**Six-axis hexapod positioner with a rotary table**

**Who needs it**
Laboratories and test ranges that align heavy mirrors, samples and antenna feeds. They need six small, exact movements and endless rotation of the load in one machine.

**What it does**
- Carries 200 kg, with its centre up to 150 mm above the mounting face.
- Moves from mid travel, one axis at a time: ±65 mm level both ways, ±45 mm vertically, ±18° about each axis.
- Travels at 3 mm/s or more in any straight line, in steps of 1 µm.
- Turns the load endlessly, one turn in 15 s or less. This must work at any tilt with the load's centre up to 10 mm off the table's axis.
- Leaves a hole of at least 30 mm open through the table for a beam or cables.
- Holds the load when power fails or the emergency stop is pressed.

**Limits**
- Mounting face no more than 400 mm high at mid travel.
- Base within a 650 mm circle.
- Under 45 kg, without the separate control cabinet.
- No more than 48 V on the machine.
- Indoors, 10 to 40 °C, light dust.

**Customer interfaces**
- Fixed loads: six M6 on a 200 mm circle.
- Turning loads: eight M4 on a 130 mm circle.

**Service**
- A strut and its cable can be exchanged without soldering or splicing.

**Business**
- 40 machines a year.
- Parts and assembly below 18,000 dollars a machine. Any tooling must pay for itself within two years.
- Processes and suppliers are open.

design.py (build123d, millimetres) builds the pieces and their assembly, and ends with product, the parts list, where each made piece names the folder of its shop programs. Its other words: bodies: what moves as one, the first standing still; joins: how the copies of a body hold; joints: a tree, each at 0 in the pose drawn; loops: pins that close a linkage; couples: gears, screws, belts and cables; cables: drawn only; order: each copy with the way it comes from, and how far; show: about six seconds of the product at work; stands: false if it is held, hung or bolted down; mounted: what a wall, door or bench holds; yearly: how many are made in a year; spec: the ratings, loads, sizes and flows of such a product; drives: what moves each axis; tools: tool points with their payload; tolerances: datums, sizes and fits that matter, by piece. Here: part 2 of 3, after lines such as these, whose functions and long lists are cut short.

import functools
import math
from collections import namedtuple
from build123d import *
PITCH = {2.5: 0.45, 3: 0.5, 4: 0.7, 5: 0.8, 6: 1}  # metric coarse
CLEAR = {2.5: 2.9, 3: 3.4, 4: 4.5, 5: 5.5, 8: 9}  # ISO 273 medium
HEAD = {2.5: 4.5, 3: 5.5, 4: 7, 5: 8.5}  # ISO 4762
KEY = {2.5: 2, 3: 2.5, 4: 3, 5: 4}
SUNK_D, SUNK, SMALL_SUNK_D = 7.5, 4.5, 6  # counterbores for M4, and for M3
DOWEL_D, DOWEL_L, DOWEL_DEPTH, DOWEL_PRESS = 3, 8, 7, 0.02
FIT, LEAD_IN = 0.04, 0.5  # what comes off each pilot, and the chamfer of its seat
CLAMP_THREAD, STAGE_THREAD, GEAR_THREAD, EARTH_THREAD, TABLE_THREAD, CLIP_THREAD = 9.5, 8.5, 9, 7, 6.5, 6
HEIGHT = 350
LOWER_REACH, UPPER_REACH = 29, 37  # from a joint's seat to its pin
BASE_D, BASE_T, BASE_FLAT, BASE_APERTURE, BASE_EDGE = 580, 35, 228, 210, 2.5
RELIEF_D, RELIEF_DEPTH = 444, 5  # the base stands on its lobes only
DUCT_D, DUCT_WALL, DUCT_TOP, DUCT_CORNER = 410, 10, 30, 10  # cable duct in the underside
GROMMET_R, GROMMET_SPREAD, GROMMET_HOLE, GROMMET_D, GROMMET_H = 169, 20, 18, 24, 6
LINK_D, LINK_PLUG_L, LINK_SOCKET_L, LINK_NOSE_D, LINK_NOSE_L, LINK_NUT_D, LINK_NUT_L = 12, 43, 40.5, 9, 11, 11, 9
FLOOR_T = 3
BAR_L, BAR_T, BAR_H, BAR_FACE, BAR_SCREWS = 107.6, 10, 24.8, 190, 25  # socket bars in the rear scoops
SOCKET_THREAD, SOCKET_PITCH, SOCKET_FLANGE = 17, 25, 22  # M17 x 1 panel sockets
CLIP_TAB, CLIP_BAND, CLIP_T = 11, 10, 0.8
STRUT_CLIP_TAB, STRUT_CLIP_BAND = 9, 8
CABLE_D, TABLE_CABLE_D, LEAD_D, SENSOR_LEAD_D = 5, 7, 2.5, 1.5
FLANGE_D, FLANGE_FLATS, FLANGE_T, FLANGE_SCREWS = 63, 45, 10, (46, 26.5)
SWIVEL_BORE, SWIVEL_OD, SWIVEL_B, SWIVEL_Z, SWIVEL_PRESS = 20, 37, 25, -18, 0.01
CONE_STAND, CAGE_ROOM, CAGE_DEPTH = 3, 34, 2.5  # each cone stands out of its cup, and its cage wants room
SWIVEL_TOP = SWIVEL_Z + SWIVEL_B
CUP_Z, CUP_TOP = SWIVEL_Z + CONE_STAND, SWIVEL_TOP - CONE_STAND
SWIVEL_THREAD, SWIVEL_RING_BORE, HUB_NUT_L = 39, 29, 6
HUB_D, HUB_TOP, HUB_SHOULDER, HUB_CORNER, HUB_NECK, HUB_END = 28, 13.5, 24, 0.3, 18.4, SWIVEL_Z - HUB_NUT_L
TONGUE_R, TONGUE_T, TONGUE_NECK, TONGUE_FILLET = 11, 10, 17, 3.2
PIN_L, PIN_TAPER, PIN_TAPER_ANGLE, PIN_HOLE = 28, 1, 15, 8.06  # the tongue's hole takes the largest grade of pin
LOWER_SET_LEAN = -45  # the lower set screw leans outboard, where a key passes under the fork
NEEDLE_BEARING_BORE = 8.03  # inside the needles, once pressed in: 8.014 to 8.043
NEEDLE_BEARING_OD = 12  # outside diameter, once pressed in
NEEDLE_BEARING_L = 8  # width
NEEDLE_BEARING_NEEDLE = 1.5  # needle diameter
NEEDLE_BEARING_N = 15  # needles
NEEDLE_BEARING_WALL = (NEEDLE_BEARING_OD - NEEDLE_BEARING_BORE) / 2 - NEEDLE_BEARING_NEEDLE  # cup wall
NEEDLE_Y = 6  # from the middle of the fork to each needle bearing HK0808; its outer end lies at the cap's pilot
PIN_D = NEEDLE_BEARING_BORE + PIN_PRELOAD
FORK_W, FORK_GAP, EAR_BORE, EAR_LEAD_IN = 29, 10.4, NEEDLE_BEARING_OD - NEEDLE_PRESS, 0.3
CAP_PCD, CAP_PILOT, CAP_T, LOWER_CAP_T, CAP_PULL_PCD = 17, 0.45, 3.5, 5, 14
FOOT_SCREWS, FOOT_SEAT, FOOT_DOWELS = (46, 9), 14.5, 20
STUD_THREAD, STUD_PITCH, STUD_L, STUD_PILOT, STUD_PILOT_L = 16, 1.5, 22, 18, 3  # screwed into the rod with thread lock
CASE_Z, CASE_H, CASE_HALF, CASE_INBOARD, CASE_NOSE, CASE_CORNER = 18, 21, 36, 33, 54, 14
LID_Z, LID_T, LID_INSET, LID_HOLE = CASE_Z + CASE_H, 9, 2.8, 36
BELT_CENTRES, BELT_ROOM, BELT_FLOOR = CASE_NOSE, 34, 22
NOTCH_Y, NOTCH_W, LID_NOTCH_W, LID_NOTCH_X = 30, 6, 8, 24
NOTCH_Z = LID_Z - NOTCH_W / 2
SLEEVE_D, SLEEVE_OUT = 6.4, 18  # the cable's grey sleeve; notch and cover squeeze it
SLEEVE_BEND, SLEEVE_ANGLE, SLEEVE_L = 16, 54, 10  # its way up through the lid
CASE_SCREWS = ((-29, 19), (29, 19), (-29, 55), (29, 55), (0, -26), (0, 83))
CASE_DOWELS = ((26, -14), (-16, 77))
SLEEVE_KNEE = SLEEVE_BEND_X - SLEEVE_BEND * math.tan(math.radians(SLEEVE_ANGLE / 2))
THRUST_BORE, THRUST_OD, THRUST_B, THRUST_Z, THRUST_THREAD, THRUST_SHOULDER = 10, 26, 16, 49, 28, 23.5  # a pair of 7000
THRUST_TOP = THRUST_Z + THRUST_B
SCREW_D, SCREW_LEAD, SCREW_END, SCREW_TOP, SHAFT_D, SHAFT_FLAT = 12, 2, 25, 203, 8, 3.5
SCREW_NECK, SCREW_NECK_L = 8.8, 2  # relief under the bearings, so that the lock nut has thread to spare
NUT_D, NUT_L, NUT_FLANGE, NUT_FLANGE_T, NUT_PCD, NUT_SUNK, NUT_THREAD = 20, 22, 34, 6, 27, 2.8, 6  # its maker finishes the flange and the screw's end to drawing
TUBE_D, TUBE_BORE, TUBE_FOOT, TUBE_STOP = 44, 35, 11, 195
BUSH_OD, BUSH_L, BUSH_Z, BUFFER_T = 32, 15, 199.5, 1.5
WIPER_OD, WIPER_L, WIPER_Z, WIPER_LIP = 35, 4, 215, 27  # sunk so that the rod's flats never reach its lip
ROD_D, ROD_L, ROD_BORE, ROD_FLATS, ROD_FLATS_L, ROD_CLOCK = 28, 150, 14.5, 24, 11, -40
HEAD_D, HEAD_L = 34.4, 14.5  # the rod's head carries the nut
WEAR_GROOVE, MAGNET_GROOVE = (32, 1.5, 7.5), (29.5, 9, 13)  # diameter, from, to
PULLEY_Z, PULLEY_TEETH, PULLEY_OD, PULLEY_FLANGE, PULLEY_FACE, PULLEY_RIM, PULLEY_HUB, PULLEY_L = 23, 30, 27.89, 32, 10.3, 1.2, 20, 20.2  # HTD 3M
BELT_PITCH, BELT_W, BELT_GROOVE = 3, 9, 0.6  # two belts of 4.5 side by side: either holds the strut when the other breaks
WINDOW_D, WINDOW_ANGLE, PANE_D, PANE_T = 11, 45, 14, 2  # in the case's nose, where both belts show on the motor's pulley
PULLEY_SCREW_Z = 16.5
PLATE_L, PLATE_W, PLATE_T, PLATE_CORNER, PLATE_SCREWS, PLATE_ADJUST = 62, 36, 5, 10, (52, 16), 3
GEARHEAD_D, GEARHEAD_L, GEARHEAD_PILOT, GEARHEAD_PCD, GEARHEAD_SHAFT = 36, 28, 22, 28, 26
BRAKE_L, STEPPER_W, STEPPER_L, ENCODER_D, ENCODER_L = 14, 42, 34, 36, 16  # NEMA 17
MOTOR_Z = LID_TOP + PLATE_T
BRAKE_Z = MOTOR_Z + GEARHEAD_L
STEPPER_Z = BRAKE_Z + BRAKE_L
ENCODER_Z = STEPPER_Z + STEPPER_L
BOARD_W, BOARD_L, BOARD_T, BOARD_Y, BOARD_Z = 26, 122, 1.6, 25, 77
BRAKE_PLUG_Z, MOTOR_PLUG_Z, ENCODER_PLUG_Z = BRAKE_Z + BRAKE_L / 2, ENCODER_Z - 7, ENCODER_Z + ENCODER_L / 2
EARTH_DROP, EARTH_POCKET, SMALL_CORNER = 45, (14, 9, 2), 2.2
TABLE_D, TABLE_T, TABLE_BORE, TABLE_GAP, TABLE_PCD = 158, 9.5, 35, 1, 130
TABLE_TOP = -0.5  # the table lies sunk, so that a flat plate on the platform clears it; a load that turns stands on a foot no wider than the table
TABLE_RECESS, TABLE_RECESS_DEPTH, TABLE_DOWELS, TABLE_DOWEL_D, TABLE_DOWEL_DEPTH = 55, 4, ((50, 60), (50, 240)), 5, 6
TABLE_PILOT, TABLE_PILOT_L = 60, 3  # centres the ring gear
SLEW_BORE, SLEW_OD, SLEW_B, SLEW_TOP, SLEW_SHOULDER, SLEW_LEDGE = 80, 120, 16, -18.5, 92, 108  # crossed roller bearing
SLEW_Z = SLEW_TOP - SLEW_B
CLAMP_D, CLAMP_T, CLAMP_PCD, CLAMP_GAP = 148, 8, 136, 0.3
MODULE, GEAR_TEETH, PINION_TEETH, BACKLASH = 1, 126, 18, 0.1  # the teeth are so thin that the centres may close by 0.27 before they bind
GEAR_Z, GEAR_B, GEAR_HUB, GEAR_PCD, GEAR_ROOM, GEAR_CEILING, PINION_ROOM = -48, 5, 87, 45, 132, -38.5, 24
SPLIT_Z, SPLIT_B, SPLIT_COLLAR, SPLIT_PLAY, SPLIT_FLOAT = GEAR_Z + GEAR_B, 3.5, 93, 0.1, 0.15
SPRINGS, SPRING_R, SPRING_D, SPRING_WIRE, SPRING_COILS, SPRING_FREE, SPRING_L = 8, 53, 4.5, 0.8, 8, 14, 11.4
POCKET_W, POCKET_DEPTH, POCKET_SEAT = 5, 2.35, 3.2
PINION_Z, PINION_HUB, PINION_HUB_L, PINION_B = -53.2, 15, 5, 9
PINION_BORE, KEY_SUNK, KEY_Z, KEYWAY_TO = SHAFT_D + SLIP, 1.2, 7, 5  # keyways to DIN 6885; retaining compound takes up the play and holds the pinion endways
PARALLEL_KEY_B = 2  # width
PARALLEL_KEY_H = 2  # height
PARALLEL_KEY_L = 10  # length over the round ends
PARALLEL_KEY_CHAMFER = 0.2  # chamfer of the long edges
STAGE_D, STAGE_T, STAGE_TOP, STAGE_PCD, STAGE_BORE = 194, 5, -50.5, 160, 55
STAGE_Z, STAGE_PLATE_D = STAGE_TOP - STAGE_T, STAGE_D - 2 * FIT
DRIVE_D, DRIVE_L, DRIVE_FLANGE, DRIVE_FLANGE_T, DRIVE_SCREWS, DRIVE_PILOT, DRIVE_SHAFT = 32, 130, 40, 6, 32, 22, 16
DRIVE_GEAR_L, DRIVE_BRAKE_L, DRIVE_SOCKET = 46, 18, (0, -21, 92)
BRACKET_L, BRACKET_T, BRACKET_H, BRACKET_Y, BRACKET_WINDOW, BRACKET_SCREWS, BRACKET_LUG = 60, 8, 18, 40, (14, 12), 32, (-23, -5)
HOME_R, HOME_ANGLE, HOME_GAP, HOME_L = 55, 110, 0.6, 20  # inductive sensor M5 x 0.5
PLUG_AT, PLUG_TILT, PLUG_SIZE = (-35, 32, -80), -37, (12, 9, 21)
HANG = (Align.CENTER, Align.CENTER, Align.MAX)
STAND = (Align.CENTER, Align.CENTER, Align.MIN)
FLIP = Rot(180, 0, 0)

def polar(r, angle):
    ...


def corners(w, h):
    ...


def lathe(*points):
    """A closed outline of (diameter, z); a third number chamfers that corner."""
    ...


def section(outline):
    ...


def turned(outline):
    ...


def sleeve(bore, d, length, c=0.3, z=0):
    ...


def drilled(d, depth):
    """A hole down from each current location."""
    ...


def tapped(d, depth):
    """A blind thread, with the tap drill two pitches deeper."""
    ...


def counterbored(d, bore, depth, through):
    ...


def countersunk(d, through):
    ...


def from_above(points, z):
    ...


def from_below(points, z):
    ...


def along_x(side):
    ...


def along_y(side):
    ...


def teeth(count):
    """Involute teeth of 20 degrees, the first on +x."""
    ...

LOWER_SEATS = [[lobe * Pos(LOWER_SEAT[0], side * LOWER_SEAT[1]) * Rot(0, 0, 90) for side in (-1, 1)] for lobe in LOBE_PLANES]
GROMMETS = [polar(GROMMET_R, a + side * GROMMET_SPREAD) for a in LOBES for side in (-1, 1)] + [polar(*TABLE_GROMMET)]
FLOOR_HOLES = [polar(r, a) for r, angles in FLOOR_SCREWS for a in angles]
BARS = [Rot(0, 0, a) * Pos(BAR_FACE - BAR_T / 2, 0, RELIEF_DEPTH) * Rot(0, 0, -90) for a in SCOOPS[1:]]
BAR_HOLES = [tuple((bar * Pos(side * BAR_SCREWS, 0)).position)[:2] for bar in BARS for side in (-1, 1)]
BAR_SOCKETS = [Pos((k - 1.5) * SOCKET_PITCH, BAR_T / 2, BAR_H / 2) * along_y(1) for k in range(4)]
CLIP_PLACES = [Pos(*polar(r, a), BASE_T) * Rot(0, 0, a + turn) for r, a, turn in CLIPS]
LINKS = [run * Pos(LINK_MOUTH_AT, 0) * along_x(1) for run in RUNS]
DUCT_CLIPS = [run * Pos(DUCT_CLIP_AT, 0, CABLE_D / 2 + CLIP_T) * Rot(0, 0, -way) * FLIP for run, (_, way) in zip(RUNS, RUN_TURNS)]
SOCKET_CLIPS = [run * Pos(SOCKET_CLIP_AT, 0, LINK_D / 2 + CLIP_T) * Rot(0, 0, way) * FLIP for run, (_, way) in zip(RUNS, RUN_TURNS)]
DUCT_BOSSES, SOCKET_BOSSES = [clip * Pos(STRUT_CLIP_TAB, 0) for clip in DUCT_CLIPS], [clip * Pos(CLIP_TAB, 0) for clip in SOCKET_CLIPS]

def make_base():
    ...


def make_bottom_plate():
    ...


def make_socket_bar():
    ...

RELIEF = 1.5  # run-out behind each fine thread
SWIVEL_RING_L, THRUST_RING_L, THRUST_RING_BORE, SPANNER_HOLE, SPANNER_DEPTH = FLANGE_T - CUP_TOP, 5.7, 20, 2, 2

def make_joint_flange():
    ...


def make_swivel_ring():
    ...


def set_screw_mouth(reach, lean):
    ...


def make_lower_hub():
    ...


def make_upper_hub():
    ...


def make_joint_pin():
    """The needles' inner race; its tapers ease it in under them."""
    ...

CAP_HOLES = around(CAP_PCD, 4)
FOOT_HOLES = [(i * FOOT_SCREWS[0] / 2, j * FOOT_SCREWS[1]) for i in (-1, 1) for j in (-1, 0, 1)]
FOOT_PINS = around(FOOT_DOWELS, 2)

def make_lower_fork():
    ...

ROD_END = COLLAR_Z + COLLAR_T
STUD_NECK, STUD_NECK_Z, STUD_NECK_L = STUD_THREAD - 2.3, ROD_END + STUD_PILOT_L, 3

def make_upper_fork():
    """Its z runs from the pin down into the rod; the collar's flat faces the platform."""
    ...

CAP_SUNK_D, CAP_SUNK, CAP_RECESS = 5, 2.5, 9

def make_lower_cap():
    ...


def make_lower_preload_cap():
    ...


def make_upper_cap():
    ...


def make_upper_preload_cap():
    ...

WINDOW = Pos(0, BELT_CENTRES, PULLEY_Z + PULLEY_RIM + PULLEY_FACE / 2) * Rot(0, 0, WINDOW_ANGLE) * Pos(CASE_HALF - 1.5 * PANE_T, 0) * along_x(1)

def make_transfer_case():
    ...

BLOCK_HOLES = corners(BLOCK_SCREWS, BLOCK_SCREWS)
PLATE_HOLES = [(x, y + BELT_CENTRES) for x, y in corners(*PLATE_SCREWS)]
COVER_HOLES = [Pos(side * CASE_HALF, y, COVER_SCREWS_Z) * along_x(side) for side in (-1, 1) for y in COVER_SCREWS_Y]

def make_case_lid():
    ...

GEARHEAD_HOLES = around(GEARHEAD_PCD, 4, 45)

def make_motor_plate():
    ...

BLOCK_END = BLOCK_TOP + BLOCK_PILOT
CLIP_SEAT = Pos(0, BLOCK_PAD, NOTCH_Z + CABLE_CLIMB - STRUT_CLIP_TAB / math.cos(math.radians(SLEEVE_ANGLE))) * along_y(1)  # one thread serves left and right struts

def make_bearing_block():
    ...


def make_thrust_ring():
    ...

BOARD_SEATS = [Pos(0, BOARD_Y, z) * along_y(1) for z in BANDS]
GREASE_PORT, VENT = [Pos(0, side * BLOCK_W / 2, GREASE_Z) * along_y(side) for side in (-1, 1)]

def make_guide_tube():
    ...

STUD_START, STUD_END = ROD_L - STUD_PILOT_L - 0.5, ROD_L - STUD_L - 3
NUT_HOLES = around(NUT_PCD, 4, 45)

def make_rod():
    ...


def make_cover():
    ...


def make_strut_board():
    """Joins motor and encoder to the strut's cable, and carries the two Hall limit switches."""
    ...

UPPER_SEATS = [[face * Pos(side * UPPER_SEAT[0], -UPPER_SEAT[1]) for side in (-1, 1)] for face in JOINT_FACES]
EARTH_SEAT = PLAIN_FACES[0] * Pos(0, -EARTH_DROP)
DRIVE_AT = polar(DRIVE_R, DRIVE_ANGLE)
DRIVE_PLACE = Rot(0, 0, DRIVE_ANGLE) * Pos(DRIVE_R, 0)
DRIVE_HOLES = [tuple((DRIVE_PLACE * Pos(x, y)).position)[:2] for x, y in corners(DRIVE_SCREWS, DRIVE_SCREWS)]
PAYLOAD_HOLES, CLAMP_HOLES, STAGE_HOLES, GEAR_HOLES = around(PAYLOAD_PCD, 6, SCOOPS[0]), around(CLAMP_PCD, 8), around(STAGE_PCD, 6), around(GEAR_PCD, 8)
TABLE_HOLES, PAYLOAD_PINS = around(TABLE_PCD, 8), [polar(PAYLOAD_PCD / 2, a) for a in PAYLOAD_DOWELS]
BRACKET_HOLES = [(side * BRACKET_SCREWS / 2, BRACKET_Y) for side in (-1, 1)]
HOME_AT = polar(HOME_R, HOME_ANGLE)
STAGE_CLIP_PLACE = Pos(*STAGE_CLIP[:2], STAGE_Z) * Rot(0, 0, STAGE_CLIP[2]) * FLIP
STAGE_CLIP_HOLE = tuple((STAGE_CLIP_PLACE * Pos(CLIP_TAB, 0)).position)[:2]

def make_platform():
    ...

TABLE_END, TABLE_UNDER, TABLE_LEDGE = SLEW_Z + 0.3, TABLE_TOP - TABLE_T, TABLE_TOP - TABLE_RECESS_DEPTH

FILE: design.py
TABLE = lathe((TABLE_PILOT, TABLE_END, 0.4), (SLEW_BORE, TABLE_END, 0.8), (SLEW_BORE, SLEW_TOP), (SLEW_SHOULDER, SLEW_TOP), (SLEW_SHOULDER, TABLE_UNDER), (TABLE_D, TABLE_UNDER),
              (TABLE_D, TABLE_TOP, 0.5), (TABLE_RECESS, TABLE_TOP, 0.5), (TABLE_RECESS, TABLE_LEDGE), (TABLE_BORE, TABLE_LEDGE), (TABLE_BORE, TABLE_END + TABLE_PILOT_L),
              (TABLE_PILOT, TABLE_END + TABLE_PILOT_L))


def make_table():
    with BuildPart() as table:
        revolve(section(TABLE), Axis.Z)
        with Locations(*from_above(TABLE_HOLES, TABLE_TOP)):  # blind, so that no screw of the load reaches the bearing clamp
            tapped(4, TABLE_THREAD)
        with Locations(*from_above([polar(*p) for p in TABLE_DOWELS], TABLE_TOP)):
            drilled(TABLE_DOWEL_D, TABLE_DOWEL_DEPTH)
        with Locations(*from_above(GEAR_HOLES, TABLE_LEDGE)):
            counterbored(4, SUNK_D, SUNK, TABLE_LEDGE - TABLE_END)
    return table.part


CLAMP = lathe((SLEW_LEDGE, 0), (CLAMP_D, 0, 0.4), (CLAMP_D, CLAMP_T, 0.4), (SLEW_LEDGE, CLAMP_T, 0.4))


def make_bearing_clamp():
    with BuildPart() as ring:
        revolve(section(CLAMP), Axis.Z)
        with Locations(*from_above(CLAMP_HOLES, CLAMP_T)):
            counterbored(4, SUNK_D, SUNK, CLAMP_T)
    return ring.part


GEAR_D, GEAR_TOP, SPLIT_TOP = MODULE * (GEAR_TEETH + 2), SLEW_Z + TABLE_PILOT_L, SLEW_Z - SPLIT_FLOAT
GEAR = lathe((TABLE_BORE, GEAR_Z), (GEAR_D, GEAR_Z), (GEAR_D, SPLIT_Z), (GEAR_HUB - SPLIT_PLAY, SPLIT_Z), (GEAR_HUB - SPLIT_PLAY, SLEW_Z, 0.5),
             (TABLE_PILOT - FIT, SLEW_Z), (TABLE_PILOT - FIT, GEAR_TOP, 0.4), (TABLE_BORE, GEAR_TOP))
SPLIT = lathe((GEAR_HUB, SPLIT_Z, 0.6), (GEAR_D, SPLIT_Z), (GEAR_D, SPLIT_Z + SPLIT_B), (SPLIT_COLLAR, SPLIT_Z + SPLIT_B), (SPLIT_COLLAR, SPLIT_TOP, 0.3), (GEAR_HUB, SPLIT_TOP))
# The home sensor finds this hole. A pin in it keeps the two gears wound until the pinion is in mesh, and is drawn out through the sensor's thread
HOME_FLAG, HOME_FLAG_D = polar(HOME_R, HOME_ANGLE + 180), 4
SPRING_PLACES = [Rot(0, 0, HOME_ANGLE + 360 * (k + 0.5) / SPRINGS) * Pos(SPRING_R, 0, SPLIT_Z) for k in range(SPRINGS)]
TAKE_UP = math.degrees(0.95 * BACKLASH / (MODULE / 2))  # divided by a gear's teeth: the angle by which the springs close its backlash
SPLIT_TURN = Rot(0, 0, 2 * TAKE_UP / GEAR_TEETH)
SPLIT_POCKETS = [SPLIT_TURN.inverse() * place for place in SPRING_PLACES]


def spring_pocket(way):
    """Half the room of one spring, which lies along y: a flat seat at one end, and room for the free length at the other."""
    with BuildSketch() as plan:
        with Locations((0, way * (SPRING_L - SPRING_FREE) / 2 - way * POCKET_W / 4)):
            SlotOverall(SPRING_FREE + POCKET_W / 2, POCKET_W, rotation=90)
        with Locations((0, way * (SPRING_L - POCKET_SEAT) / 2)):
            SlotCenterToCenter(POCKET_W, POCKET_SEAT)
    return plan.sketch


def make_ring_gear():
    with BuildPart() as gear:
        revolve(section(GEAR), Axis.Z)
        extrude(Pos(0, 0, GEAR_Z) * teeth(GEAR_TEETH), -GEAR_Z, dir=(0, 0, 1), mode=Mode.INTERSECT)
        with Locations(*from_above(GEAR_HOLES, GEAR_TOP)):
            tapped(4, GEAR_THREAD)
        with Locations(*from_above([HOME_FLAG], SPLIT_Z)):
            drilled(HOME_FLAG_D, GEAR_B)
        with BuildSketch(*SPRING_PLACES):
            add(spring_pocket(-1))
        extrude(amount=-POCKET_DEPTH, mode=Mode.SUBTRACT)
    return gear.part


def make_split_gear():
    """Turns on the ring gear's hub; the bearing's inner ring keeps its collar down."""
    with BuildPart() as gear:
        revolve(section(SPLIT), Axis.Z)
        extrude(Pos(0, 0, GEAR_Z) * teeth(GEAR_TEETH), -GEAR_Z, dir=(0, 0, 1), mode=Mode.INTERSECT)
        with Locations(*from_below([HOME_FLAG], SPLIT_Z)):
            drilled(HOME_FLAG_D, SPLIT_B)
        with BuildSketch(*SPLIT_POCKETS):
            add(spring_pocket(1))
        extrude(amount=POCKET_DEPTH, mode=Mode.SUBTRACT)
    return gear.part


def make_gear_spring():
    with BuildPart() as spring:
        Cylinder(SPRING_D / 2, SPRING_L, align=STAND)
        Hole(SPRING_D / 2 - SPRING_WIRE)
    return spring.part


PINION_L = PINION_HUB_L + PINION_B
PINION = lathe((PINION_BORE, 0, 0.3), (PINION_HUB, 0, 0.3), (PINION_HUB, PINION_HUB_L), (MODULE * (PINION_TEETH + 2), PINION_HUB_L), (MODULE * (PINION_TEETH + 2), PINION_L), (PINION_BORE, PINION_L))


def make_pinion():
    with BuildPart() as pinion:
        revolve(section(PINION), Axis.Z)
        extrude(teeth(PINION_TEETH), PINION_L, dir=(0, 0, 1), mode=Mode.INTERSECT)
        Box(KEYWAY_TO, PARALLEL_KEY_B, PINION_L, align=(Align.MIN, Align.CENTER, Align.MIN), mode=Mode.SUBTRACT)
    return pinion.part


def make_stage_plate():
    with BuildPart() as plate:
        Cylinder(STAGE_PLATE_D / 2, STAGE_T, align=STAND)
        chamfer(plate.edges().sort_by(Axis.Z)[-1], LEAD_IN)
        for d, places in ((STAGE_BORE, [(0, 0)]), (DRIVE_PILOT, [DRIVE_AT]), (3, [*DRIVE_HOLES, *BRACKET_HOLES, STAGE_CLIP_HOLE]), (5, [HOME_AT])):
            with Locations(*from_above(places, STAGE_T)):
                drilled(d, STAGE_T)
        with Locations(*from_below(STAGE_HOLES, 0)):
            countersunk(4, STAGE_T)
    return plate.part


BRACKET_SUNK = 6.5


def bracket_outline():
    w, h = BRACKET_WINDOW
    with BuildSketch() as front:
        Rectangle(BRACKET_L, BRACKET_H, align=(Align.CENTER, Align.MAX))
        RectangleRounded(w, 2 * h, SMALL_CORNER, mode=Mode.SUBTRACT)
    return front.sketch


def make_cable_bracket():
    with BuildPart() as bracket:
        extrude(Plane.XZ * bracket_outline(), BRACKET_T / 2, both=True)
        with Locations(*from_below([(x, 0) for x, _ in BRACKET_HOLES], -BRACKET_H)):
            counterbored(3, SMALL_SUNK_D, BRACKET_SUNK, BRACKET_H)
        with Locations(Pos(BRACKET_LUG[0], -BRACKET_T / 2, BRACKET_LUG[1]) * along_y(-1)):
            drilled(3, BRACKET_T)
    return bracket.part


# ================================================================ bought parts
def socket_in(af, depth, z):
    with BuildSketch(Plane.XY.offset(z)) as hexagon:
        RegularPolygon(af / 2, 6, major_radius=False)
    extrude(hexagon.sketch, -depth, mode=Mode.SUBTRACT)


def screw(d, length, head, top, af, depth):
    with BuildPart() as part:
        revolve(section(lathe((0, -length), (d, -length, 0.12 * d), *head, (0, top))), Axis.Z)
        socket_in(af, depth, top)
    return part.part


@functools.cache
def make_cap_screw(d, length):
    return screw(d, length, [(d, 0), (HEAD[d], 0), (HEAD[d], d, 0.1 * d)], d, KEY[d], 0.55 * d)


@functools.cache
def make_countersunk_screw(d, length):
    return screw(d, length, [(d, -0.62 * d), (2.24 * d, 0)], 0, (d + 1) / 2, 0.44 * d)


@functools.cache
def make_set_screw(d, length):
    return screw(d, length, [(d, 0)], 0, d / 2, 0.39 * length)


def make_button_screw():
    return screw(2.5, 8, [(2.5, 0), (4.7, 0), (4.7, 0.2), (4.3, 0.56), (3.3, 1.1), (1.9, 1.4)], 1.4, 1.5, 1)


def nut(d, af, height):
    with BuildPart() as part:
        with BuildSketch():
            RegularPolygon(af / 2, 6, major_radius=False)
            Circle(d / 2, mode=Mode.SUBTRACT)
        extrude(amount=height)
    return part.part


def make_preload_nut():
    return nut(3, 5.5, 2.4)


def slotted_nut(d, od, face, height, slot):
    """DIN 981."""
    with BuildPart() as part:
        revolve(section([(d, 0), (od, 0), (od, height - 1.2), (face, height), (d, height)]), Axis.Z)
        with PolarLocations(od / 2, 4):
            Box(4, slot, 2 * height, mode=Mode.SUBTRACT)
    return part.part


def make_screw_lock_nut():
    return slotted_nut(THRUST_BORE, 18, 13.5, 4, 3)


def make_hub_lock_nut():
    return slotted_nut(SWIVEL_BORE, 32, 26, HUB_NUT_L, 4)


def make_wiper():
    return turned(lathe((ROD_D + 2, 0), (WIPER_OD, 0, 0.3), (WIPER_OD, WIPER_L), (WIPER_LIP, WIPER_L), (WIPER_LIP, WIPER_L - 0.6), (ROD_D + 2, 1)))


def dowel(d, length):
    return turned(lathe((0, 0), (d, 0, 0.1 * d), (d, length, 0.1 * d), (0, length)))


def bearing_rings(bore, od, width, rows):
    # Outer and inner ring; each row of balls or rollers is a ridge that runs in its groove
    pitch, h = (bore + od) / 2, (od - bore) / 10
    track = lambda d, way: [p for z in rows[::way] for p in ((d, z - way * h), (d + 2 * h, z), (d, z + way * h))]
    outer = lathe((pitch + 0.3, 0), (od, 0, 0.3), (od, width, 0.3), (pitch + 0.3, width), *track(pitch + 0.3, -1))
    inner = lathe((bore, 0, 0.3), (pitch, 0), *track(pitch, 1), (pitch, width), (bore, width, 0.3))
    return turned(outer), turned(inner)


def swivel_rings():
    # The two cups with their spacer, and the two cones with theirs and their rollers, each drawn as one ring
    mouth, waist, rib, middle = CAGE_ROOM - 1, 29.5, 27, SWIVEL_Z + SWIVEL_B / 2
    outer = lathe((mouth, CUP_Z), (SWIVEL_OD, CUP_Z, 0.3), (SWIVEL_OD, CUP_TOP, 0.3), (mouth, CUP_TOP), (waist, middle))
    low = [(rib, SWIVEL_Z), (rib, CUP_Z - 1), (mouth - 0.3, CUP_Z - 1), (mouth - 0.3, CUP_Z)]
    inner = lathe((SWIVEL_BORE, SWIVEL_Z, 0.3), *low, (waist - 0.3, middle), *[(d, 2 * middle - z) for d, z in low[::-1]], (SWIVEL_BORE, SWIVEL_TOP, 0.3))
    return turned(outer), turned(inner)


def make_needle_bearing_cup():
    with BuildPart() as cup:
        Cylinder(NEEDLE_BEARING_OD / 2, NEEDLE_BEARING_L)
        fillet(cup.edges().filter_by(GeomType.CIRCLE), 0.8 * NEEDLE_BEARING_WALL)  # drawn and rolled over
        Cylinder(NEEDLE_BEARING_OD / 2 - NEEDLE_BEARING_WALL, NEEDLE_BEARING_L - 2 * NEEDLE_BEARING_WALL, mode=Mode.SUBTRACT)
        Cylinder(NEEDLE_BEARING_BORE / 2 + 0.2 * NEEDLE_BEARING_NEEDLE, NEEDLE_BEARING_L, mode=Mode.SUBTRACT)  # the lips keep the cage in
    return Pos(0, 0, NEEDLE_BEARING_L / 2) * cup.part


def make_needle_bearing_needles():
    middle, room = (NEEDLE_BEARING_BORE + NEEDLE_BEARING_NEEDLE) / 2, NEEDLE_BEARING_L - 2 * NEEDLE_BEARING_WALL
    with BuildPart() as needles:
        Cylinder(middle + 0.25 * NEEDLE_BEARING_NEEDLE, room - 0.2)  # the cage
        Cylinder(middle - 0.2 * NEEDLE_BEARING_NEEDLE, room, mode=Mode.SUBTRACT)
        with PolarLocations(middle, NEEDLE_BEARING_N):
            Cylinder(NEEDLE_BEARING_NEEDLE / 2, room - 0.4 * NEEDLE_BEARING_NEEDLE - 0.6)
    return Pos(0, 0, NEEDLE_BEARING_L / 2) * needles.part


def make_ball_screw():
    with BuildPart() as shaft:
        revolve(section(lathe((0, SCREW_END), (SHAFT_D, SCREW_END, 0.5), (SHAFT_D, THRUST_Z - 5), (THRUST_BORE, THRUST_Z - 5), (THRUST_BORE, THRUST_Z), (SCREW_NECK, THRUST_Z),
                              (SCREW_NECK, THRUST_Z + SCREW_NECK_L), (THRUST_BORE, THRUST_Z + SCREW_NECK_L), (THRUST_BORE, THRUST_TOP), (14, THRUST_TOP), (14, THRUST_TOP + 3),
                              (SCREW_D, THRUST_TOP + 3), (SCREW_D, SCREW_TOP, 0.6), (0, SCREW_TOP))), Axis.Z)
        with Locations((SHAFT_FLAT + SHAFT_D / 2, 0, THRUST_Z - 6)):
            Box(SHAFT_D, SHAFT_D, THRUST_Z, align=HANG, mode=Mode.SUBTRACT)
    return shaft.part


def make_ball_nut():
    with BuildPart() as part:
        revolve(section(lathe((SCREW_D + 0.1, -NUT_FLANGE_T), (NUT_FLANGE, -NUT_FLANGE_T, 0.3), (NUT_FLANGE, 0, 0.3), (NUT_D - FIT, 0), (NUT_D - FIT, NUT_L, 0.5), (SCREW_D + 0.1, NUT_L))), Axis.Z)
        with Locations(*from_below(NUT_HOLES, -NUT_FLANGE_T)):
            counterbored(2.5, 5, NUT_SUNK, NUT_FLANGE_T)
    return part.part


PULLEY_SCREWS = [Pos(0, 0, PULLEY_SCREW_Z) * way for way in (along_x(1), along_y(1))]


def make_pulley(flanged):
    """The motor's has no flanges, so that the belt slides onto it from below."""
    with BuildPart() as pulley:
        with BuildSketch(Plane.XY.offset(PULLEY_RIM)):
            Circle(PULLEY_OD / 2)
            with PolarLocations(PULLEY_OD / 2 - 0.28, PULLEY_TEETH):
                Circle(1, mode=Mode.SUBTRACT)
        extrude(amount=PULLEY_FACE)
        with Locations((0, 0, 0), (0, 0, PULLEY_RIM + PULLEY_FACE)):
            Cylinder((PULLEY_FLANGE if flanged else PULLEY_HUB) / 2, PULLEY_RIM, align=STAND)
        Cylinder(PULLEY_HUB / 2, PULLEY_L, align=STAND)
        Hole(SHAFT_D / 2)
        with Locations(*[way * Pos(0, 0, PULLEY_HUB / 2) for way in PULLEY_SCREWS]):
            drilled(4, PULLEY_HUB / 2)
    return pulley.part


def make_belt():
    """Two belts side by side, drawn as one with a groove between their backs."""
    pitch_d = PULLEY_TEETH * BELT_PITCH / math.pi
    with BuildPart() as belt:
        with BuildSketch():
            with Locations((0, BELT_CENTRES / 2)):
                SlotCenterToCenter(BELT_CENTRES, pitch_d + 1.6, rotation=90)
                SlotCenterToCenter(BELT_CENTRES, PULLEY_OD, rotation=90, mode=Mode.SUBTRACT)
            # The belt has teeth all round; only those of its straight runs are drawn
            with Locations(*[(side * (PULLEY_OD / 2 - 0.28), k * BELT_PITCH) for side in (-1, 1) for k in range(3, round(BELT_CENTRES / BELT_PITCH) - 2)]):
                Circle(0.85)
        extrude(amount=BELT_W / 2, both=True)
        with BuildSketch():
            with Locations((0, BELT_CENTRES / 2)):
                SlotCenterToCenter(BELT_CENTRES, pitch_d + 3, rotation=90)
                SlotCenterToCenter(BELT_CENTRES, pitch_d + 1.6 - 2 * BELT_GROOVE, rotation=90, mode=Mode.SUBTRACT)
        extrude(amount=0.2, both=True, mode=Mode.SUBTRACT)
    return belt.part


def make_case_window():
    return turned(lathe((0, 0), (PANE_D, 0, 0.2), (PANE_D, PANE_T, 0.2), (0, PANE_T)))


def output_shaft(length):
    """A gearhead's shaft, pointing to -z from its face."""
    return section(lathe((0, -length), (SHAFT_D, -length, 0.4), (SHAFT_D, 4), (12, 4), (12, 10), (0, 10)))


def make_gearhead_shaft():
    with BuildPart() as shaft:
        revolve(output_shaft(GEARHEAD_SHAFT), Axis.Z)
        with Locations((SHAFT_FLAT + SHAFT_D / 2, 0, -2.5)):  # flat for the set screw
            Box(SHAFT_D, SHAFT_D, GEARHEAD_SHAFT, align=HANG, mode=Mode.SUBTRACT)
    return shaft.part


def make_parallel_key_key():
    with BuildPart() as key:
        with BuildSketch():
            SlotOverall(PARALLEL_KEY_L, PARALLEL_KEY_B)
        extrude(amount=PARALLEL_KEY_H)
        chamfer(key.faces().sort_by(Axis.Z)[0].edges() + key.faces().sort_by(Axis.Z)[-1].edges(), PARALLEL_KEY_CHAMFER)
    return key.part


def key_seat(z):
    return Pos(SHAFT_D / 2 - KEY_SUNK, 0, z) * along_x(1)


def make_table_gearhead_shaft():
    with BuildPart() as shaft:
        revolve(output_shaft(DRIVE_SHAFT), Axis.Z)
        with BuildSketch(key_seat(STAGE_Z - PINION_Z - KEY_Z)):
            SlotOverall(PARALLEL_KEY_L, PARALLEL_KEY_B)
        extrude(amount=KEY_SUNK, mode=Mode.SUBTRACT)
    return shaft.part


def gearhead_outline(d, length, pilot):
    return lathe((SHAFT_D + 0.06, -2), (pilot - FIT, -2, 0.4), (pilot - FIT, 0), (d, 0), (d, length, 0.4), (0, length), (0, 10.05), (12.06, 10.05), (12.06, 3.95), (SHAFT_D + 0.06, 3.95))


def make_gearhead():
    with BuildPart() as head:
        revolve(section(gearhead_outline(GEARHEAD_D, GEARHEAD_L, GEARHEAD_PILOT)), Axis.Z)
        with Locations(*from_below(GEARHEAD_HOLES, 0)):
            drilled(3, 7)
    return head.part


def nema_body(length, socket_z, socket_l):
    with BuildPart() as body:
        Box(STEPPER_W, STEPPER_W, length, align=STAND)
        chamfer(body.edges().filter_by(Axis.Z), 4)
        with Locations((STEPPER_W / 2 + 2, 0, socket_z)):  # keyed socket
            Box(6, 10, socket_l)
    return body.part


def make_brake():
    return nema_body(BRAKE_L, BRAKE_PLUG_Z - BRAKE_Z, 6)


def make_stepper():
    return nema_body(STEPPER_L, MOTOR_PLUG_Z - STEPPER_Z, 11)


def make_encoder():
    with BuildPart() as encoder:
        Cylinder(ENCODER_D / 2, ENCODER_L, align=STAND)
        chamfer(encoder.edges().sort_by(Axis.Z)[-1], 1.5)
        with Locations((-ENCODER_D / 2 - 2, 0, ENCODER_L / 2)):  # keyed socket
            Box(10, 10, 9)
    return encoder.part


def make_table_gearhead():
    with BuildPart() as head:
        revolve(section(gearhead_outline(DRIVE_D, DRIVE_GEAR_L, DRIVE_PILOT)), Axis.Z)
        with BuildSketch():
            RectangleRounded(DRIVE_FLANGE, DRIVE_FLANGE, 3)
            Circle(DRIVE_PILOT / 2, mode=Mode.SUBTRACT)
            with GridLocations(DRIVE_SCREWS, DRIVE_SCREWS, 2, 2):
                Circle(CLEAR[3] / 2, mode=Mode.SUBTRACT)
        extrude(amount=DRIVE_FLANGE_T)
    return head.part


def make_table_motor():
    """Brushless motor with its encoder and socket at the far end."""
    with BuildPart() as motor:
        revolve(section(lathe((0, DRIVE_GEAR_L), (DRIVE_D, DRIVE_GEAR_L, 0.4), (DRIVE_D, DRIVE_L - DRIVE_BRAKE_L, 0.4), (0, DRIVE_L - DRIVE_BRAKE_L))), Axis.Z)
        with Locations(DRIVE_SOCKET):
            Box(14, 14, 16, align=STAND)
    return motor.part


def make_table_brake():
    return turned(lathe((0, DRIVE_L - DRIVE_BRAKE_L), (DRIVE_D, DRIVE_L - DRIVE_BRAKE_L, 0.4), (DRIVE_D, DRIVE_L, 1), (0, DRIVE_L)))


def make_home_sensor():
    return turned(lathe((0, -HOME_L), (5, -HOME_L, 0.3), (5, 0, 0.3), (0, 0)))


def make_sensor_nut():
    return nut(5, 7, 2.5)


def make_sensor_plug():
    with BuildPart() as plug:
        Box(*PLUG_SIZE)
        chamfer(plug.edges().filter_by(Axis.Z), 1)
        with Locations((0, -PLUG_SIZE[1] / 2, 2)):  # latch
            Box(4, 2, 12)
    return plug.part


def make_grommet(cable_d):
    """A round bead about a dished middle, as stretched over its cable."""
    wall, r = BASE_T - DUCT_TOP, GROMMET_H / 2
    with BuildPart() as grommet:
        revolve(section(lathe((cable_d, -wall - 2), (GROMMET_HOLE + 1, -wall - 2), (GROMMET_HOLE + 4, -wall), (GROMMET_HOLE, -wall), (GROMMET_HOLE, 0), (GROMMET_D, 0),
                              (GROMMET_D, GROMMET_H), (GROMMET_D - 3 * r, GROMMET_H), (cable_d + 2, r), (cable_d, r))), Axis.Z)
        fillet(grommet.edges().group_by(Axis.Z)[-1], r)
    return grommet.part


def collet_nut(z, way):
    """The rear end of a plug or free socket, from its body at z: the nut that closes the collet on cable and screen."""
    end = z + way * LINK_NUT_L
    return (LINK_D, z, 0.4), (LINK_NUT_D, z), (LINK_NUT_D, end, 1), (0, end)


def make_strut_plug():
    """Its nose latches in the socket, and lets go when its sleeve is pulled back."""
    return turned(lathe((0, LINK_NOSE_L), (LINK_NOSE_D, LINK_NOSE_L, 0.5), (LINK_NOSE_D, 0), (LINK_D, 0, 0.4), *collet_nut(LINK_NOSE_L + LINK_NUT_L - LINK_PLUG_L, -1)))


def make_strut_socket():
    return turned(lathe((0, LINK_NOSE_L), (LINK_NOSE_D, LINK_NOSE_L), (LINK_NOSE_D, 0, 0.3), (LINK_D, 0, 0.4), *collet_nut(LINK_SOCKET_L - LINK_NUT_L, 1)))


def make_cable_sleeve():
    # It stands out of the case's side at +x and bends up through the lid; sold straight, and drawn as fitted
    mouth, rise = CASE_HALF + SLEEVE_OUT, polar(SLEEVE_L + SLEEVE_BEND / 2, 180 - SLEEVE_ANGLE)
    with BuildPart() as part:
        with BuildLine(Plane.XZ) as way:
            FilletPolyline((mouth, 0), (SLEEVE_KNEE, 0), (SLEEVE_KNEE + rise[0], rise[1]), radius=SLEEVE_BEND)
        with BuildSketch(Plane.YZ.offset(mouth)):
            Circle(SLEEVE_D / 2)
            Circle(CABLE_D / 2, mode=Mode.SUBTRACT)
        sweep(path=way.line)
    return part.part


def make_socket():
    return turned(lathe((0, -BAR_T - 4), (12, -BAR_T - 4), (12, -BAR_T), (SOCKET_THREAD, -BAR_T, 0.5), (SOCKET_THREAD, 0), (SOCKET_FLANGE, 0), (SOCKET_FLANGE, 3), (SOCKET_THREAD, 3),
                        (SOCKET_THREAD, 14, 0.5), (14, 14), (14, 5), (11, 5), (11, 12), (0, 12)))


def make_blanking_plug():
    return screw(SOCKET_THREAD, BAR_T, [(SOCKET_THREAD, 0), (SOCKET_FLANGE, 0), (SOCKET_FLANGE, 3, 0.5)], 3, 8, 5)


def make_cable_clip(cable_d, tab, band):
    """As closed on its cable."""
    r = cable_d / 2
    with BuildPart() as clip:
        with BuildSketch(Plane.XZ):
            with Locations((0, r + CLIP_T)):
                Circle(r + CLIP_T)
            Rectangle(tab + 4, 2 * CLIP_T, align=(Align.MIN, Align.MIN))
            with Locations((0, r + CLIP_T)):
                Circle(r, mode=Mode.SUBTRACT)
        extrude(amount=band / 2, both=True)
        with Locations((tab, 0, 2 * CLIP_T)):
            drilled(CLEAR[3], 2 * CLIP_T)
    return clip.part


# ================================================================ where everything stands
TOP = Pos(0, 0, HEIGHT)
Leg = namedtuple("Leg", "lower_seat lower_hub strut upper_seat upper_hub fork rod hand")


def frame(origin, y, z):
    return Location(Plane(origin, x_dir=y.cross(z), z_dir=z))


def axis_of(place):
    return Plane(place).z_dir


def leg(lower_seat, upper_seat, hand):
    """The frames of one strut and its joints. hand: the side of the strut, in x, that faces the floor."""
    low, high = (lower_seat * Pos(0, 0, LOWER_REACH)).position, (upper_seat * Pos(0, 0, UPPER_REACH)).position
    along = (high - low).normalized()
    lower_pin = axis_of(lower_seat).cross(along).normalized() * hand
    upper_pin = axis_of(upper_seat).cross(along).normalized()
    fork = frame(high, upper_pin, -along)
    rod = fork * Rot(0, 0, ROD_CLOCK) * Pos(0, 0, ROD_END + ROD_L) * FLIP
    return Leg(lower_seat, frame(lower_seat.position, lower_pin * hand, axis_of(lower_seat)), frame(low, lower_pin, along),
               upper_seat, frame(upper_seat.position, upper_pin, axis_of(upper_seat)), fork, rod, hand)


LEGS = [leg(LOWER_SEATS[k][j], TOP * UPPER_SEATS[(k + j) % 3][1 - j], 1 - 2 * j) for k in range(3) for j in (0, 1)]
SEATS = [g.lower_seat for g in LEGS] + [g.upper_seat for g in LEGS]
HUBS = [g.lower_hub for g in LEGS] + [g.upper_hub for g in LEGS]
SET_SCREWS = [g.lower_hub * set_screw_mouth(LOWER_REACH, LOWER_SET_LEAN) for g in LEGS] + [g.upper_hub * set_screw_mouth(UPPER_REACH, 0) for g in LEGS]
FORKS = [(g.strut, -1) for g in LEGS] + [(g.fork, g.hand) for g in LEGS]  # with the side of the preload cap

PRELOAD_EARS = [fork * along_y(side) for fork, side in FORKS]
PLAIN_EARS = [fork * along_y(-side) for fork, side in FORKS]
EARS = [ear for pair in zip(PRELOAD_EARS, PLAIN_EARS) for ear in pair]
STRUTS = [g.strut for g in LEGS]
MOTORS = [s * Pos(0, BELT_CENTRES, MOTOR_Z) for s in STRUTS]
RODS = [g.rod for g in LEGS]
PULLEYS = [s * Pos(0, y, PULLEY_Z) for s in STRUTS for y in (0, BELT_CENTRES)]
SLEEVES = [g.strut * Pos(0, NOTCH_Y, NOTCH_Z) * Rot(0, 0, 90 - 90 * g.hand) for g in LEGS]
BOARD_PLACE = Location(Plane((0, BOARD_Y, BOARD_Z), x_dir=(-1, 0, 0), z_dir=(0, 1, 0)))
DRIVE = TOP * DRIVE_PLACE * Pos(0, 0, STAGE_Z) * FLIP
MESH = Rot(0, 0, (180 - TAKE_UP) / PINION_TEETH)
SPLIT_PLACE = TOP * SPLIT_TURN
SPRING_SEATS = [TOP * place * Pos(0, -SPRING_L / 2) * along_y(1) for place in SPRING_PLACES]
PINION_PLACE = TOP * DRIVE_PLACE * MESH * Pos(0, 0, PINION_Z)
BRACKET = TOP * Pos(0, BRACKET_Y, STAGE_Z)
PLUG = TOP * Pos(*PLUG_AT) * Rot(0, PLUG_TILT, 0)
SOCKETS = [bar * socket for bar in BARS for socket in BAR_SOCKETS]
SPARE_SOCKET = 1
CABLE_CLIPS = [*CLIP_PLACES, TOP * STAGE_CLIP_PLACE]
STRUT_CLIPS = [g.strut * CLIP_SEAT * Rot(0, 0, 90 + g.hand * SLEEVE_ANGLE) * Pos(-STRUT_CLIP_TAB, 0) for g in LEGS]


def at(frames, places):
    return [f * p for f in frames for p in places]


def lifted(frames, z):
    return [f * Pos(0, 0, z) for f in frames]


def copies(shape, places):
    return [shape.moved(place) for place in places]


if __name__ == "__main__":
    flange, swivel_ring = make_joint_flange(), make_swivel_ring()
    swivel_outer, swivel_inner = swivel_rings()
    thrust_outer, thrust_inner = bearing_rings(THRUST_BORE, THRUST_OD, THRUST_B, (4, THRUST_B - 4))
    slew_outer, slew_inner = bearing_rings(SLEW_BORE, SLEW_OD, SLEW_B, (SLEW_B / 2,))
    cap_seats = [CAP_T, LOWER_CAP_T - CAP_SUNK] * 6 + [CAP_T] * 12
    cap_screws = [ear * Pos(x, y, FORK_W / 2 + t) for ear, t in zip(EARS, cap_seats) for x, y in CAP_HOLES]
    wear_d, wear_from, wear_to = WEAR_GROOVE
    magnet_d, magnet_from, magnet_to = MAGNET_GROOVE
    assembly = Compound(children=[
        make_base(),  # Base-1
        Pos(0, 0, RELIEF_DEPTH - FLOOR_T) * make_bottom_plate(),  # Bottom plate-1
        *copies(make_countersunk_screw(3, 10), from_below(FLOOR_HOLES + BAR_HOLES, RELIEF_DEPTH - FLOOR_T)),  # Bottom plate screw
        *copies(make_socket_bar(), BARS),  # Socket bar
        *copies(make_socket(), SOCKETS[:SPARE_SOCKET] + SOCKETS[SPARE_SOCKET + 1:]),  # Socket
        SOCKETS[SPARE_SOCKET] * make_blanking_plug(),  # Blanking plug-1
        *copies(make_grommet(CABLE_D), from_above(GROMMETS[:-1], BASE_T)),  # Strut grommet
        *copies(make_strut_plug(), LINKS),  # Strut plug
        *copies(make_strut_socket(), LINKS),  # Strut socket
        *copies(make_cable_clip(LINK_D, CLIP_TAB, CLIP_BAND), SOCKET_CLIPS),  # Socket clip
        Pos(*GROMMETS[-1], BASE_T) * make_grommet(TABLE_CABLE_D),  # Table grommet-1
        *copies(make_cable_clip(TABLE_CABLE_D, CLIP_TAB, CLIP_BAND), CABLE_CLIPS),  # Cable clip
        *copies(make_cap_screw(3, 6), at(CABLE_CLIPS, [Pos(CLIP_TAB, 0, 2 * CLIP_T)])),  # Clip screw
        *copies(flange, SEATS[:6]),  # Lower flange
        *copies(flange, SEATS[6:]),  # Upper flange
        *copies(make_cap_screw(5, 20), at(SEATS, from_above(corners(*FLANGE_SCREWS), FLANGE_T))),  # Flange screw
        *copies(swivel_outer, SEATS),  # Swivel bearing outer ring
        *copies(swivel_inner, SEATS),  # Swivel bearing inner ring
        *copies(swivel_ring, lifted(SEATS, CUP_TOP)),  # Swivel ring
        *copies(make_lower_hub(), HUBS[:6]),  # Lower hub
        *copies(make_upper_hub(), HUBS[6:]),  # Upper hub
        *copies(make_hub_lock_nut(), lifted(HUBS, HUB_END)),  # Hub lock nut
        *copies(make_joint_pin(), lifted(PLAIN_EARS, -PIN_L / 2)),  # Joint pin
        *copies(make_set_screw(4, 6), lifted(SET_SCREWS, PIN_D / 2 + 6 - TONGUE_R)),  # Pin set screw
        *copies(make_needle_bearing_cup(), lifted(EARS, NEEDLE_Y)),  # Needle bearing cup
        *copies(make_needle_bearing_needles(), lifted(EARS, NEEDLE_Y)),  # Needle bearing needles
        *copies(make_lower_fork(), STRUTS),  # Lower fork
        *copies(make_upper_fork(), [g.fork for g in LEGS]),  # Upper fork
        *copies(make_lower_cap(), lifted(PLAIN_EARS[:6], FORK_W / 2)),  # Lower cap
        *copies(make_upper_cap(), lifted(PLAIN_EARS[6:], FORK_W / 2)),  # Upper cap
        *copies(make_lower_preload_cap(), lifted(PRELOAD_EARS[:6], FORK_W / 2)),  # Lower preload cap
        *copies(make_upper_preload_cap(), lifted(PRELOAD_EARS[6:], FORK_W / 2)),  # Upper preload cap
        *copies(make_cap_screw(2.5, 8), cap_screws),  # Cap screw
        *copies(make_set_screw(3, 8), lifted(PRELOAD_EARS, PIN_L / 2 + 8)),  # Preload screw
        *copies(make_preload_nut(), lifted(PRELOAD_EARS, FORK_W / 2 + CAP_T)),  # Preload nut
        *copies(make_cap_screw(3, 12), at(STRUTS, from_below(FOOT_HOLES, FOOT_SEAT))),  # Fork screw
        *copies(dowel(DOWEL_D, DOWEL_L), at(STRUTS, from_above(FOOT_PINS, CASE_Z - DOWEL_L / 2) + from_above(CASE_DOWELS, LID_Z - DOWEL_L / 2))),  # Dowel
        *copies(make_transfer_case(), STRUTS),  # Transfer case
        *copies(make_case_window(), at(STRUTS, [WINDOW])),  # Case window
        *copies(make_cap_screw(4, 25), at(STRUTS, from_below(CASE_SCREWS, CASE_Z + SUNK))),  # Case screw
        *copies(make_case_lid(), STRUTS),  # Case lid
        *copies(make_cable_sleeve(), SLEEVES),  # Cable sleeve
        *copies(make_bearing_block(), STRUTS),  # Bearing block
        *copies(make_cable_clip(CABLE_D, STRUT_CLIP_TAB, STRUT_CLIP_BAND), STRUT_CLIPS + DUCT_CLIPS),  # Strut clip
        *copies(make_cap_screw(3, 6), lifted(at(STRUTS, [CLIP_SEAT]) + DUCT_BOSSES + SOCKET_BOSSES, 2 * CLIP_T)),  # Strut clip screw
        *copies(make_cap_screw(4, 35), at(STRUTS, from_below(BLOCK_HOLES, LID_Z + SUNK))),  # Tube screw
        *copies(thrust_outer, lifted(STRUTS, THRUST_Z)),  # Thrust bearing outer rings
        *copies(thrust_inner, lifted(STRUTS, THRUST_Z)),  # Thrust bearing inner rings
        *copies(make_thrust_ring(), lifted(STRUTS, THRUST_TOP)),  # Thrust ring
        *copies(make_ball_screw(), STRUTS),  # Ball screw
        *copies(make_screw_lock_nut(), lifted(STRUTS, THRUST_Z - 4)),  # Screw lock nut
        *copies(make_ball_nut(), RODS),  # Ball nut
        *copies(make_cap_screw(2.5, 8), at(RODS, from_below(NUT_HOLES, NUT_SUNK - NUT_FLANGE_T))),  # Nut screw
        *copies(turned(sleeve(wear_d, TUBE_BORE - 0.06, wear_to - wear_from, z=wear_from)), RODS),  # Wear ring
        *copies(turned(sleeve(magnet_d, HEAD_D, magnet_to - magnet_from, z=magnet_from)), RODS),  # Magnet ring
        *copies(make_rod(), RODS),  # Rod
        *copies(make_guide_tube(), STRUTS),  # Guide tube
        *copies(make_cap_screw(4, 5), at(STRUTS, [GREASE_PORT])),  # Grease plug
        *copies(turned(sleeve(ROD_D + 0.04, BUSH_OD, BUSH_L)), lifted(STRUTS, BUSH_Z)),  # Guide bush
        *copies(make_wiper(), lifted(STRUTS, WIPER_Z)),  # Wiper
        *copies(turned(sleeve(ROD_D + 1, TUBE_BORE, BUFFER_T)), at(STRUTS, [Pos(0, 0, BLOCK_END), Pos(0, 0, TUBE_STOP - BUFFER_T)])),  # Stop buffer
        *copies(make_strut_board(), at(STRUTS, [BOARD_PLACE])),  # Strut board
        *copies(make_cap_screw(2.5, 6), lifted(at(STRUTS, BOARD_SEATS), BOARD_T)),  # Board screw
        *copies(make_pulley(True), PULLEYS[::2]),  # Screw pulley
        *copies(make_pulley(False), PULLEYS[1::2]),  # Motor pulley
        *copies(make_set_screw(4, 6), at(PULLEYS, [way * Pos(0, 0, tip + 6) for way, tip in zip(PULLEY_SCREWS, (SHAFT_FLAT, SHAFT_D / 2))])),  # Pulley set screw
        *copies(make_belt(), lifted(STRUTS, PULLEY_Z + PULLEY_RIM + PULLEY_FACE / 2)),  # Belts
        *copies(make_motor_plate(), lifted(MOTORS, -PLATE_T)),  # Motor plate
        *copies(make_cap_screw(3, 12), at(STRUTS, from_above(PLATE_HOLES, MOTOR_Z))),  # Motor plate screw
        *copies(make_gearhead(), MOTORS),  # Gearhead
        *copies(make_gearhead_shaft(), MOTORS),  # Gearhead shaft
        *copies(make_countersunk_screw(3, 10), at(MOTORS, from_below(GEARHEAD_HOLES, -PLATE_T))),  # Gearhead screw
        *copies(make_brake(), lifted(MOTORS, BRAKE_Z - MOTOR_Z)),  # Brake
        *copies(make_stepper(), lifted(MOTORS, STEPPER_Z - MOTOR_Z)),  # Stepper motor
        *copies(make_encoder(), lifted(MOTORS, ENCODER_Z - MOTOR_Z)),  # Encoder
        *copies(make_cover(), STRUTS),  # Cover
        *copies(make_button_screw(), at(STRUTS, COVER_HOLES)),  # Cover screw
        TOP * make_platform(),  # Platform-1
        TOP * EARTH_SEAT * Pos(0, 0, -EARTH_POCKET[2]) * make_cap_screw(3, 6),  # Earth screw-1
        BRACKET * Pos(BRACKET_LUG[0], -BRACKET_T / 2, BRACKET_LUG[1]) * along_y(-1) * make_cap_screw(3, 6),  # Earth screw-2
        TOP * make_table(),  # Table-1
        TOP * Pos(0, 0, SLEW_Z) * slew_outer,  # Table bearing outer ring-1
        TOP * Pos(0, 0, SLEW_Z) * slew_inner,  # Table bearing inner ring-1
        TOP * Pos(0, 0, SLEW_TOP) * make_bearing_clamp(),  # Bearing clamp-1
        *copies(make_cap_screw(4, 12), at([TOP], from_above(CLAMP_HOLES, SLEW_TOP + CLAMP_T - SUNK))),  # Clamp screw
        TOP * make_ring_gear(),  # Ring gear-1
        SPLIT_PLACE * make_split_gear(),  # Split gear-1
        *copies(make_gear_spring(), SPRING_SEATS),  # Gear spring
        *copies(make_cap_screw(4, 30), at([TOP], from_above(GEAR_HOLES, TABLE_LEDGE - SUNK))),  # Gear screw
        PINION_PLACE * make_pinion(),  # Pinion-1
        PINION_PLACE * key_seat(KEY_Z) * make_parallel_key_key(),  # Pinion key-1
        TOP * Pos(0, 0, STAGE_Z) * make_stage_plate(),  # Stage plate-1
        *copies(make_countersunk_screw(4, 12), at([TOP], from_below(STAGE_HOLES, STAGE_Z))),  # Stage plate screw
        DRIVE * make_table_gearhead(),  # Table gearhead-1
        DRIVE * MESH.inverse() * make_table_gearhead_shaft(),  # Table gearhead shaft-1
        DRIVE * make_table_motor(),  # Table motor-1
        DRIVE * make_table_brake(),  # Table brake-1
        *copies(make_cap_screw(3, 10), at([TOP], from_below(DRIVE_HOLES, STAGE_Z - DRIVE_FLANGE_T))),  # Table motor screw
        BRACKET * make_cable_bracket(),  # Cable bracket-1
        *copies(make_cap_screw(3, 16), at([TOP], from_below(BRACKET_HOLES, STAGE_Z - BRACKET_H + BRACKET_SUNK))),  # Bracket screw
        TOP * Pos(*HOME_AT, GEAR_Z - HOME_GAP) * make_home_sensor(),  # Home sensor-1
        TOP * Pos(*HOME_AT, STAGE_Z) * FLIP * make_sensor_nut(),  # Sensor lock nut-1
        PLUG * make_sensor_plug(),  # Sensor plug-1
    ])


# ================================================================ the product
# The stepper runs closed-loop, at 480 rpm for full speed, where it pushes 2,000 N. Stalled at full current it gives 0.26 N m x 4 x 0.81
# on a lead of 2 mm, or 2,650 N, so that it can't overload the screw or the joints; the two belts then pull 65 N together.
# Without power its spring-applied brake holds 3,800 N
STRUT_FORCE, STRUT_PEAK, STRUT_SPEED = 1500, 2500, 4  # N and mm/s
# The table turns 200 kg at full tilt if that lies within 15 mm of its axis. Without power its brake holds 42 N m, or 60 mm
TABLE_TORQUE, TABLE_PEAK, TABLE_SPEED = 10, 20, 30  # N m and degrees a second
ROD_TWIST = 60  # the rod turns in its guides, which is each strut's fifth free rotation; only the linkage limits that turn, and no stop
PAYLOAD = 200
LEG_NUMBERS = range(1, 7)
EACH = {"Flange screw": 4, "Cap screw": 4, "Fork screw": 6, "Dowel": 4, "Case screw": 6, "Tube screw": 4, "Stop buffer": 2, "Board screw": 2, "Pulley set screw": 4,
        "Nut screw": 4, "Motor plate screw": 4, "Gearhead screw": 4, "Cover screw": 4}


def of(n, *names):
    """The copies that belong to strut, joint or ear number n."""
    return [f"{name}-{(n - 1) * EACH.get(name, 1) + k + 1}" for name in names for k in range(EACH.get(name, 1))]


def first(count, name):
    return [f"{name}-{k + 1}" for k in range(count)]


def xyz(vector):
    return [round(v, 5) for v in vector]


def thread(male, d, pitch, start, end, place=Pos()):
    return {"male": male, "d": d, "pitch": pitch, "from": xyz((place * Pos(0, 0, start)).position), "to": xyz((place * Pos(0, 0, end)).position)}


def made(folder, material, finish, *threads):
    return {"folder": folder, "material": material, "finish": finish, **({"threads": list(threads)} if threads else {})}


def unit(name, material, finish, grams, *threads, **words):
    return {"bought": name, "material": material, "finish": finish, "grams": grams, **({"threads": list(threads)} if threads else {}), **words}


def standard(name, finish="stainless steel"):
    return {"bought": name, "finish": finish}


ALUMINIUM, STAINLESS, BEARING_STEEL = "aluminium 6061-T6", "stainless steel 303", "bearing steel 100Cr6"
STRONG_ALUMINIUM = "aluminium 7075-T73"  # overaged against stress corrosion; 385 MPa at yield
GEAR_STEEL, CASE_STEEL, HUB_STEEL = "alloy steel 42CrMo4", "case-hardening steel 16MnCr5", "stainless steel 420"  # 420 is bought as tempered bar, 500 MPa at yield
BLUE, BRIGHT, STEEL = "#12447f anodised aluminium", "aluminium", "stainless steel"
FLANGE_THREAD = thread(False, SWIVEL_THREAD, 1, CUP_TOP + RELIEF, FLANGE_T)
HUB_THREAD = thread(True, SWIVEL_BORE, 1, HUB_END, SWIVEL_Z)
PULLEY_THREADS = [thread(False, 4, PITCH[4], SHAFT_D / 2, PULLEY_HUB / 2, way) for way in PULLEY_SCREWS]
PRELOAD_THREAD = thread(False, 3, PITCH[3], 0, CAP_T)
SWIVEL = "matched pair of taper roller bearings 32904 DB with spacers, 20 x 37 x 25, preloaded and greased, 17.5 kN static a row"
NEEDLES = "drawn cup needle bearing HK0808, 8 x 12 x 8, paired by bore"
THRUST = "matched pair of angular contact ball bearings 7000 DB, 10 x 26 x 16, preloaded"
BALL_SCREW = "ground ball screw 12 x 2 with preloaded flanged nut, C3, ends machined, 3.6 kN"
GEARMOTOR = "stepper motor NEMA 17, 0.26 N m, 1.3 A, with planetary gearhead 4:1 of 3 arcmin, power-off brake 0.3 N m 24 V 5 W, and multiturn absolute encoder 5 V"
TABLE_MOTOR = "brushless servo motor 32 mm, 48 V 30 W, with backlash-free strain wave gearhead 100:1, 4.8 N m at its keyed output shaft, power-off brake 0.06 N m 24 V 4 W, and encoder 5 V"
SLEW = "crossed roller bearing 80 x 120 x 16, split outer ring, 42.1 kN"

PIECES = {
    "Base": made("base", ALUMINIUM, BLUE),
    "Bottom plate": made("bottom_plate", "aluminium 5052-H32", BRIGHT),
    "Socket bar": made("socket_bar", ALUMINIUM, BLUE, *[thread(False, SOCKET_THREAD, 1, 0, -BAR_T, place) for place in BAR_SOCKETS]),
    "Lower flange": made("joint_flange", STAINLESS, "blackened steel", FLANGE_THREAD),  # made as the upper one, and blackened afterwards
    "Upper flange": made("joint_flange", STAINLESS, STEEL, FLANGE_THREAD),
    "Swivel ring": made("swivel_ring", STAINLESS, "blackened steel", thread(True, SWIVEL_THREAD, 1, 0.6, SWIVEL_RING_L)),
    "Lower hub": made("lower_hub", HUB_STEEL, STEEL, HUB_THREAD),
    "Upper hub": made("upper_hub", HUB_STEEL, STEEL, HUB_THREAD),
    "Joint pin": made("joint_pin", BEARING_STEEL, "ground steel"),
    "Lower fork": made("lower_fork", STRONG_ALUMINIUM, BRIGHT),
    "Upper fork": made("upper_fork", STRONG_ALUMINIUM, BRIGHT, thread(True, STUD_THREAD, STUD_PITCH, STUD_NECK_Z + STUD_NECK_L, ROD_END + STUD_L)),
    "Lower cap": made("lower_cap", STAINLESS, STEEL),
    "Upper cap": made("upper_cap", STAINLESS, STEEL),
    "Lower preload cap": made("lower_preload_cap", STAINLESS, STEEL, PRELOAD_THREAD),
    "Upper preload cap": made("upper_preload_cap", STAINLESS, STEEL, PRELOAD_THREAD),
    "Transfer case": made("transfer_case", ALUMINIUM, BLUE),
    "Case lid": made("case_lid", ALUMINIUM, BRIGHT),
    "Motor plate": made("motor_plate", ALUMINIUM, BRIGHT),
    "Bearing block": made("bearing_block", ALUMINIUM, BRIGHT, thread(False, THRUST_THREAD, 1, THRUST_TOP + RELIEF, BLOCK_END)),
    "Thrust ring": made("thrust_ring", STAINLESS, STEEL, thread(True, THRUST_THREAD, 1, 0.6, THRUST_RING_L)),
    "Guide tube": made("guide_tube", ALUMINIUM, BRIGHT),
    "Rod": made("rod", STAINLESS, "polished steel", thread(False, STUD_THREAD, STUD_PITCH, STUD_END, STUD_START)),
    "Cover": made("cover", "ABS", "#f1f1ed plastic"),
    "Strut board": made("strut_board", "FR4", "green"),
    "Platform": made("platform", ALUMINIUM, BLUE),
    "Table": made("table", ALUMINIUM, BRIGHT),
    "Bearing clamp": made("bearing_clamp", ALUMINIUM, BRIGHT),
    "Ring gear": made("ring_gear", GEAR_STEEL, "steel"),
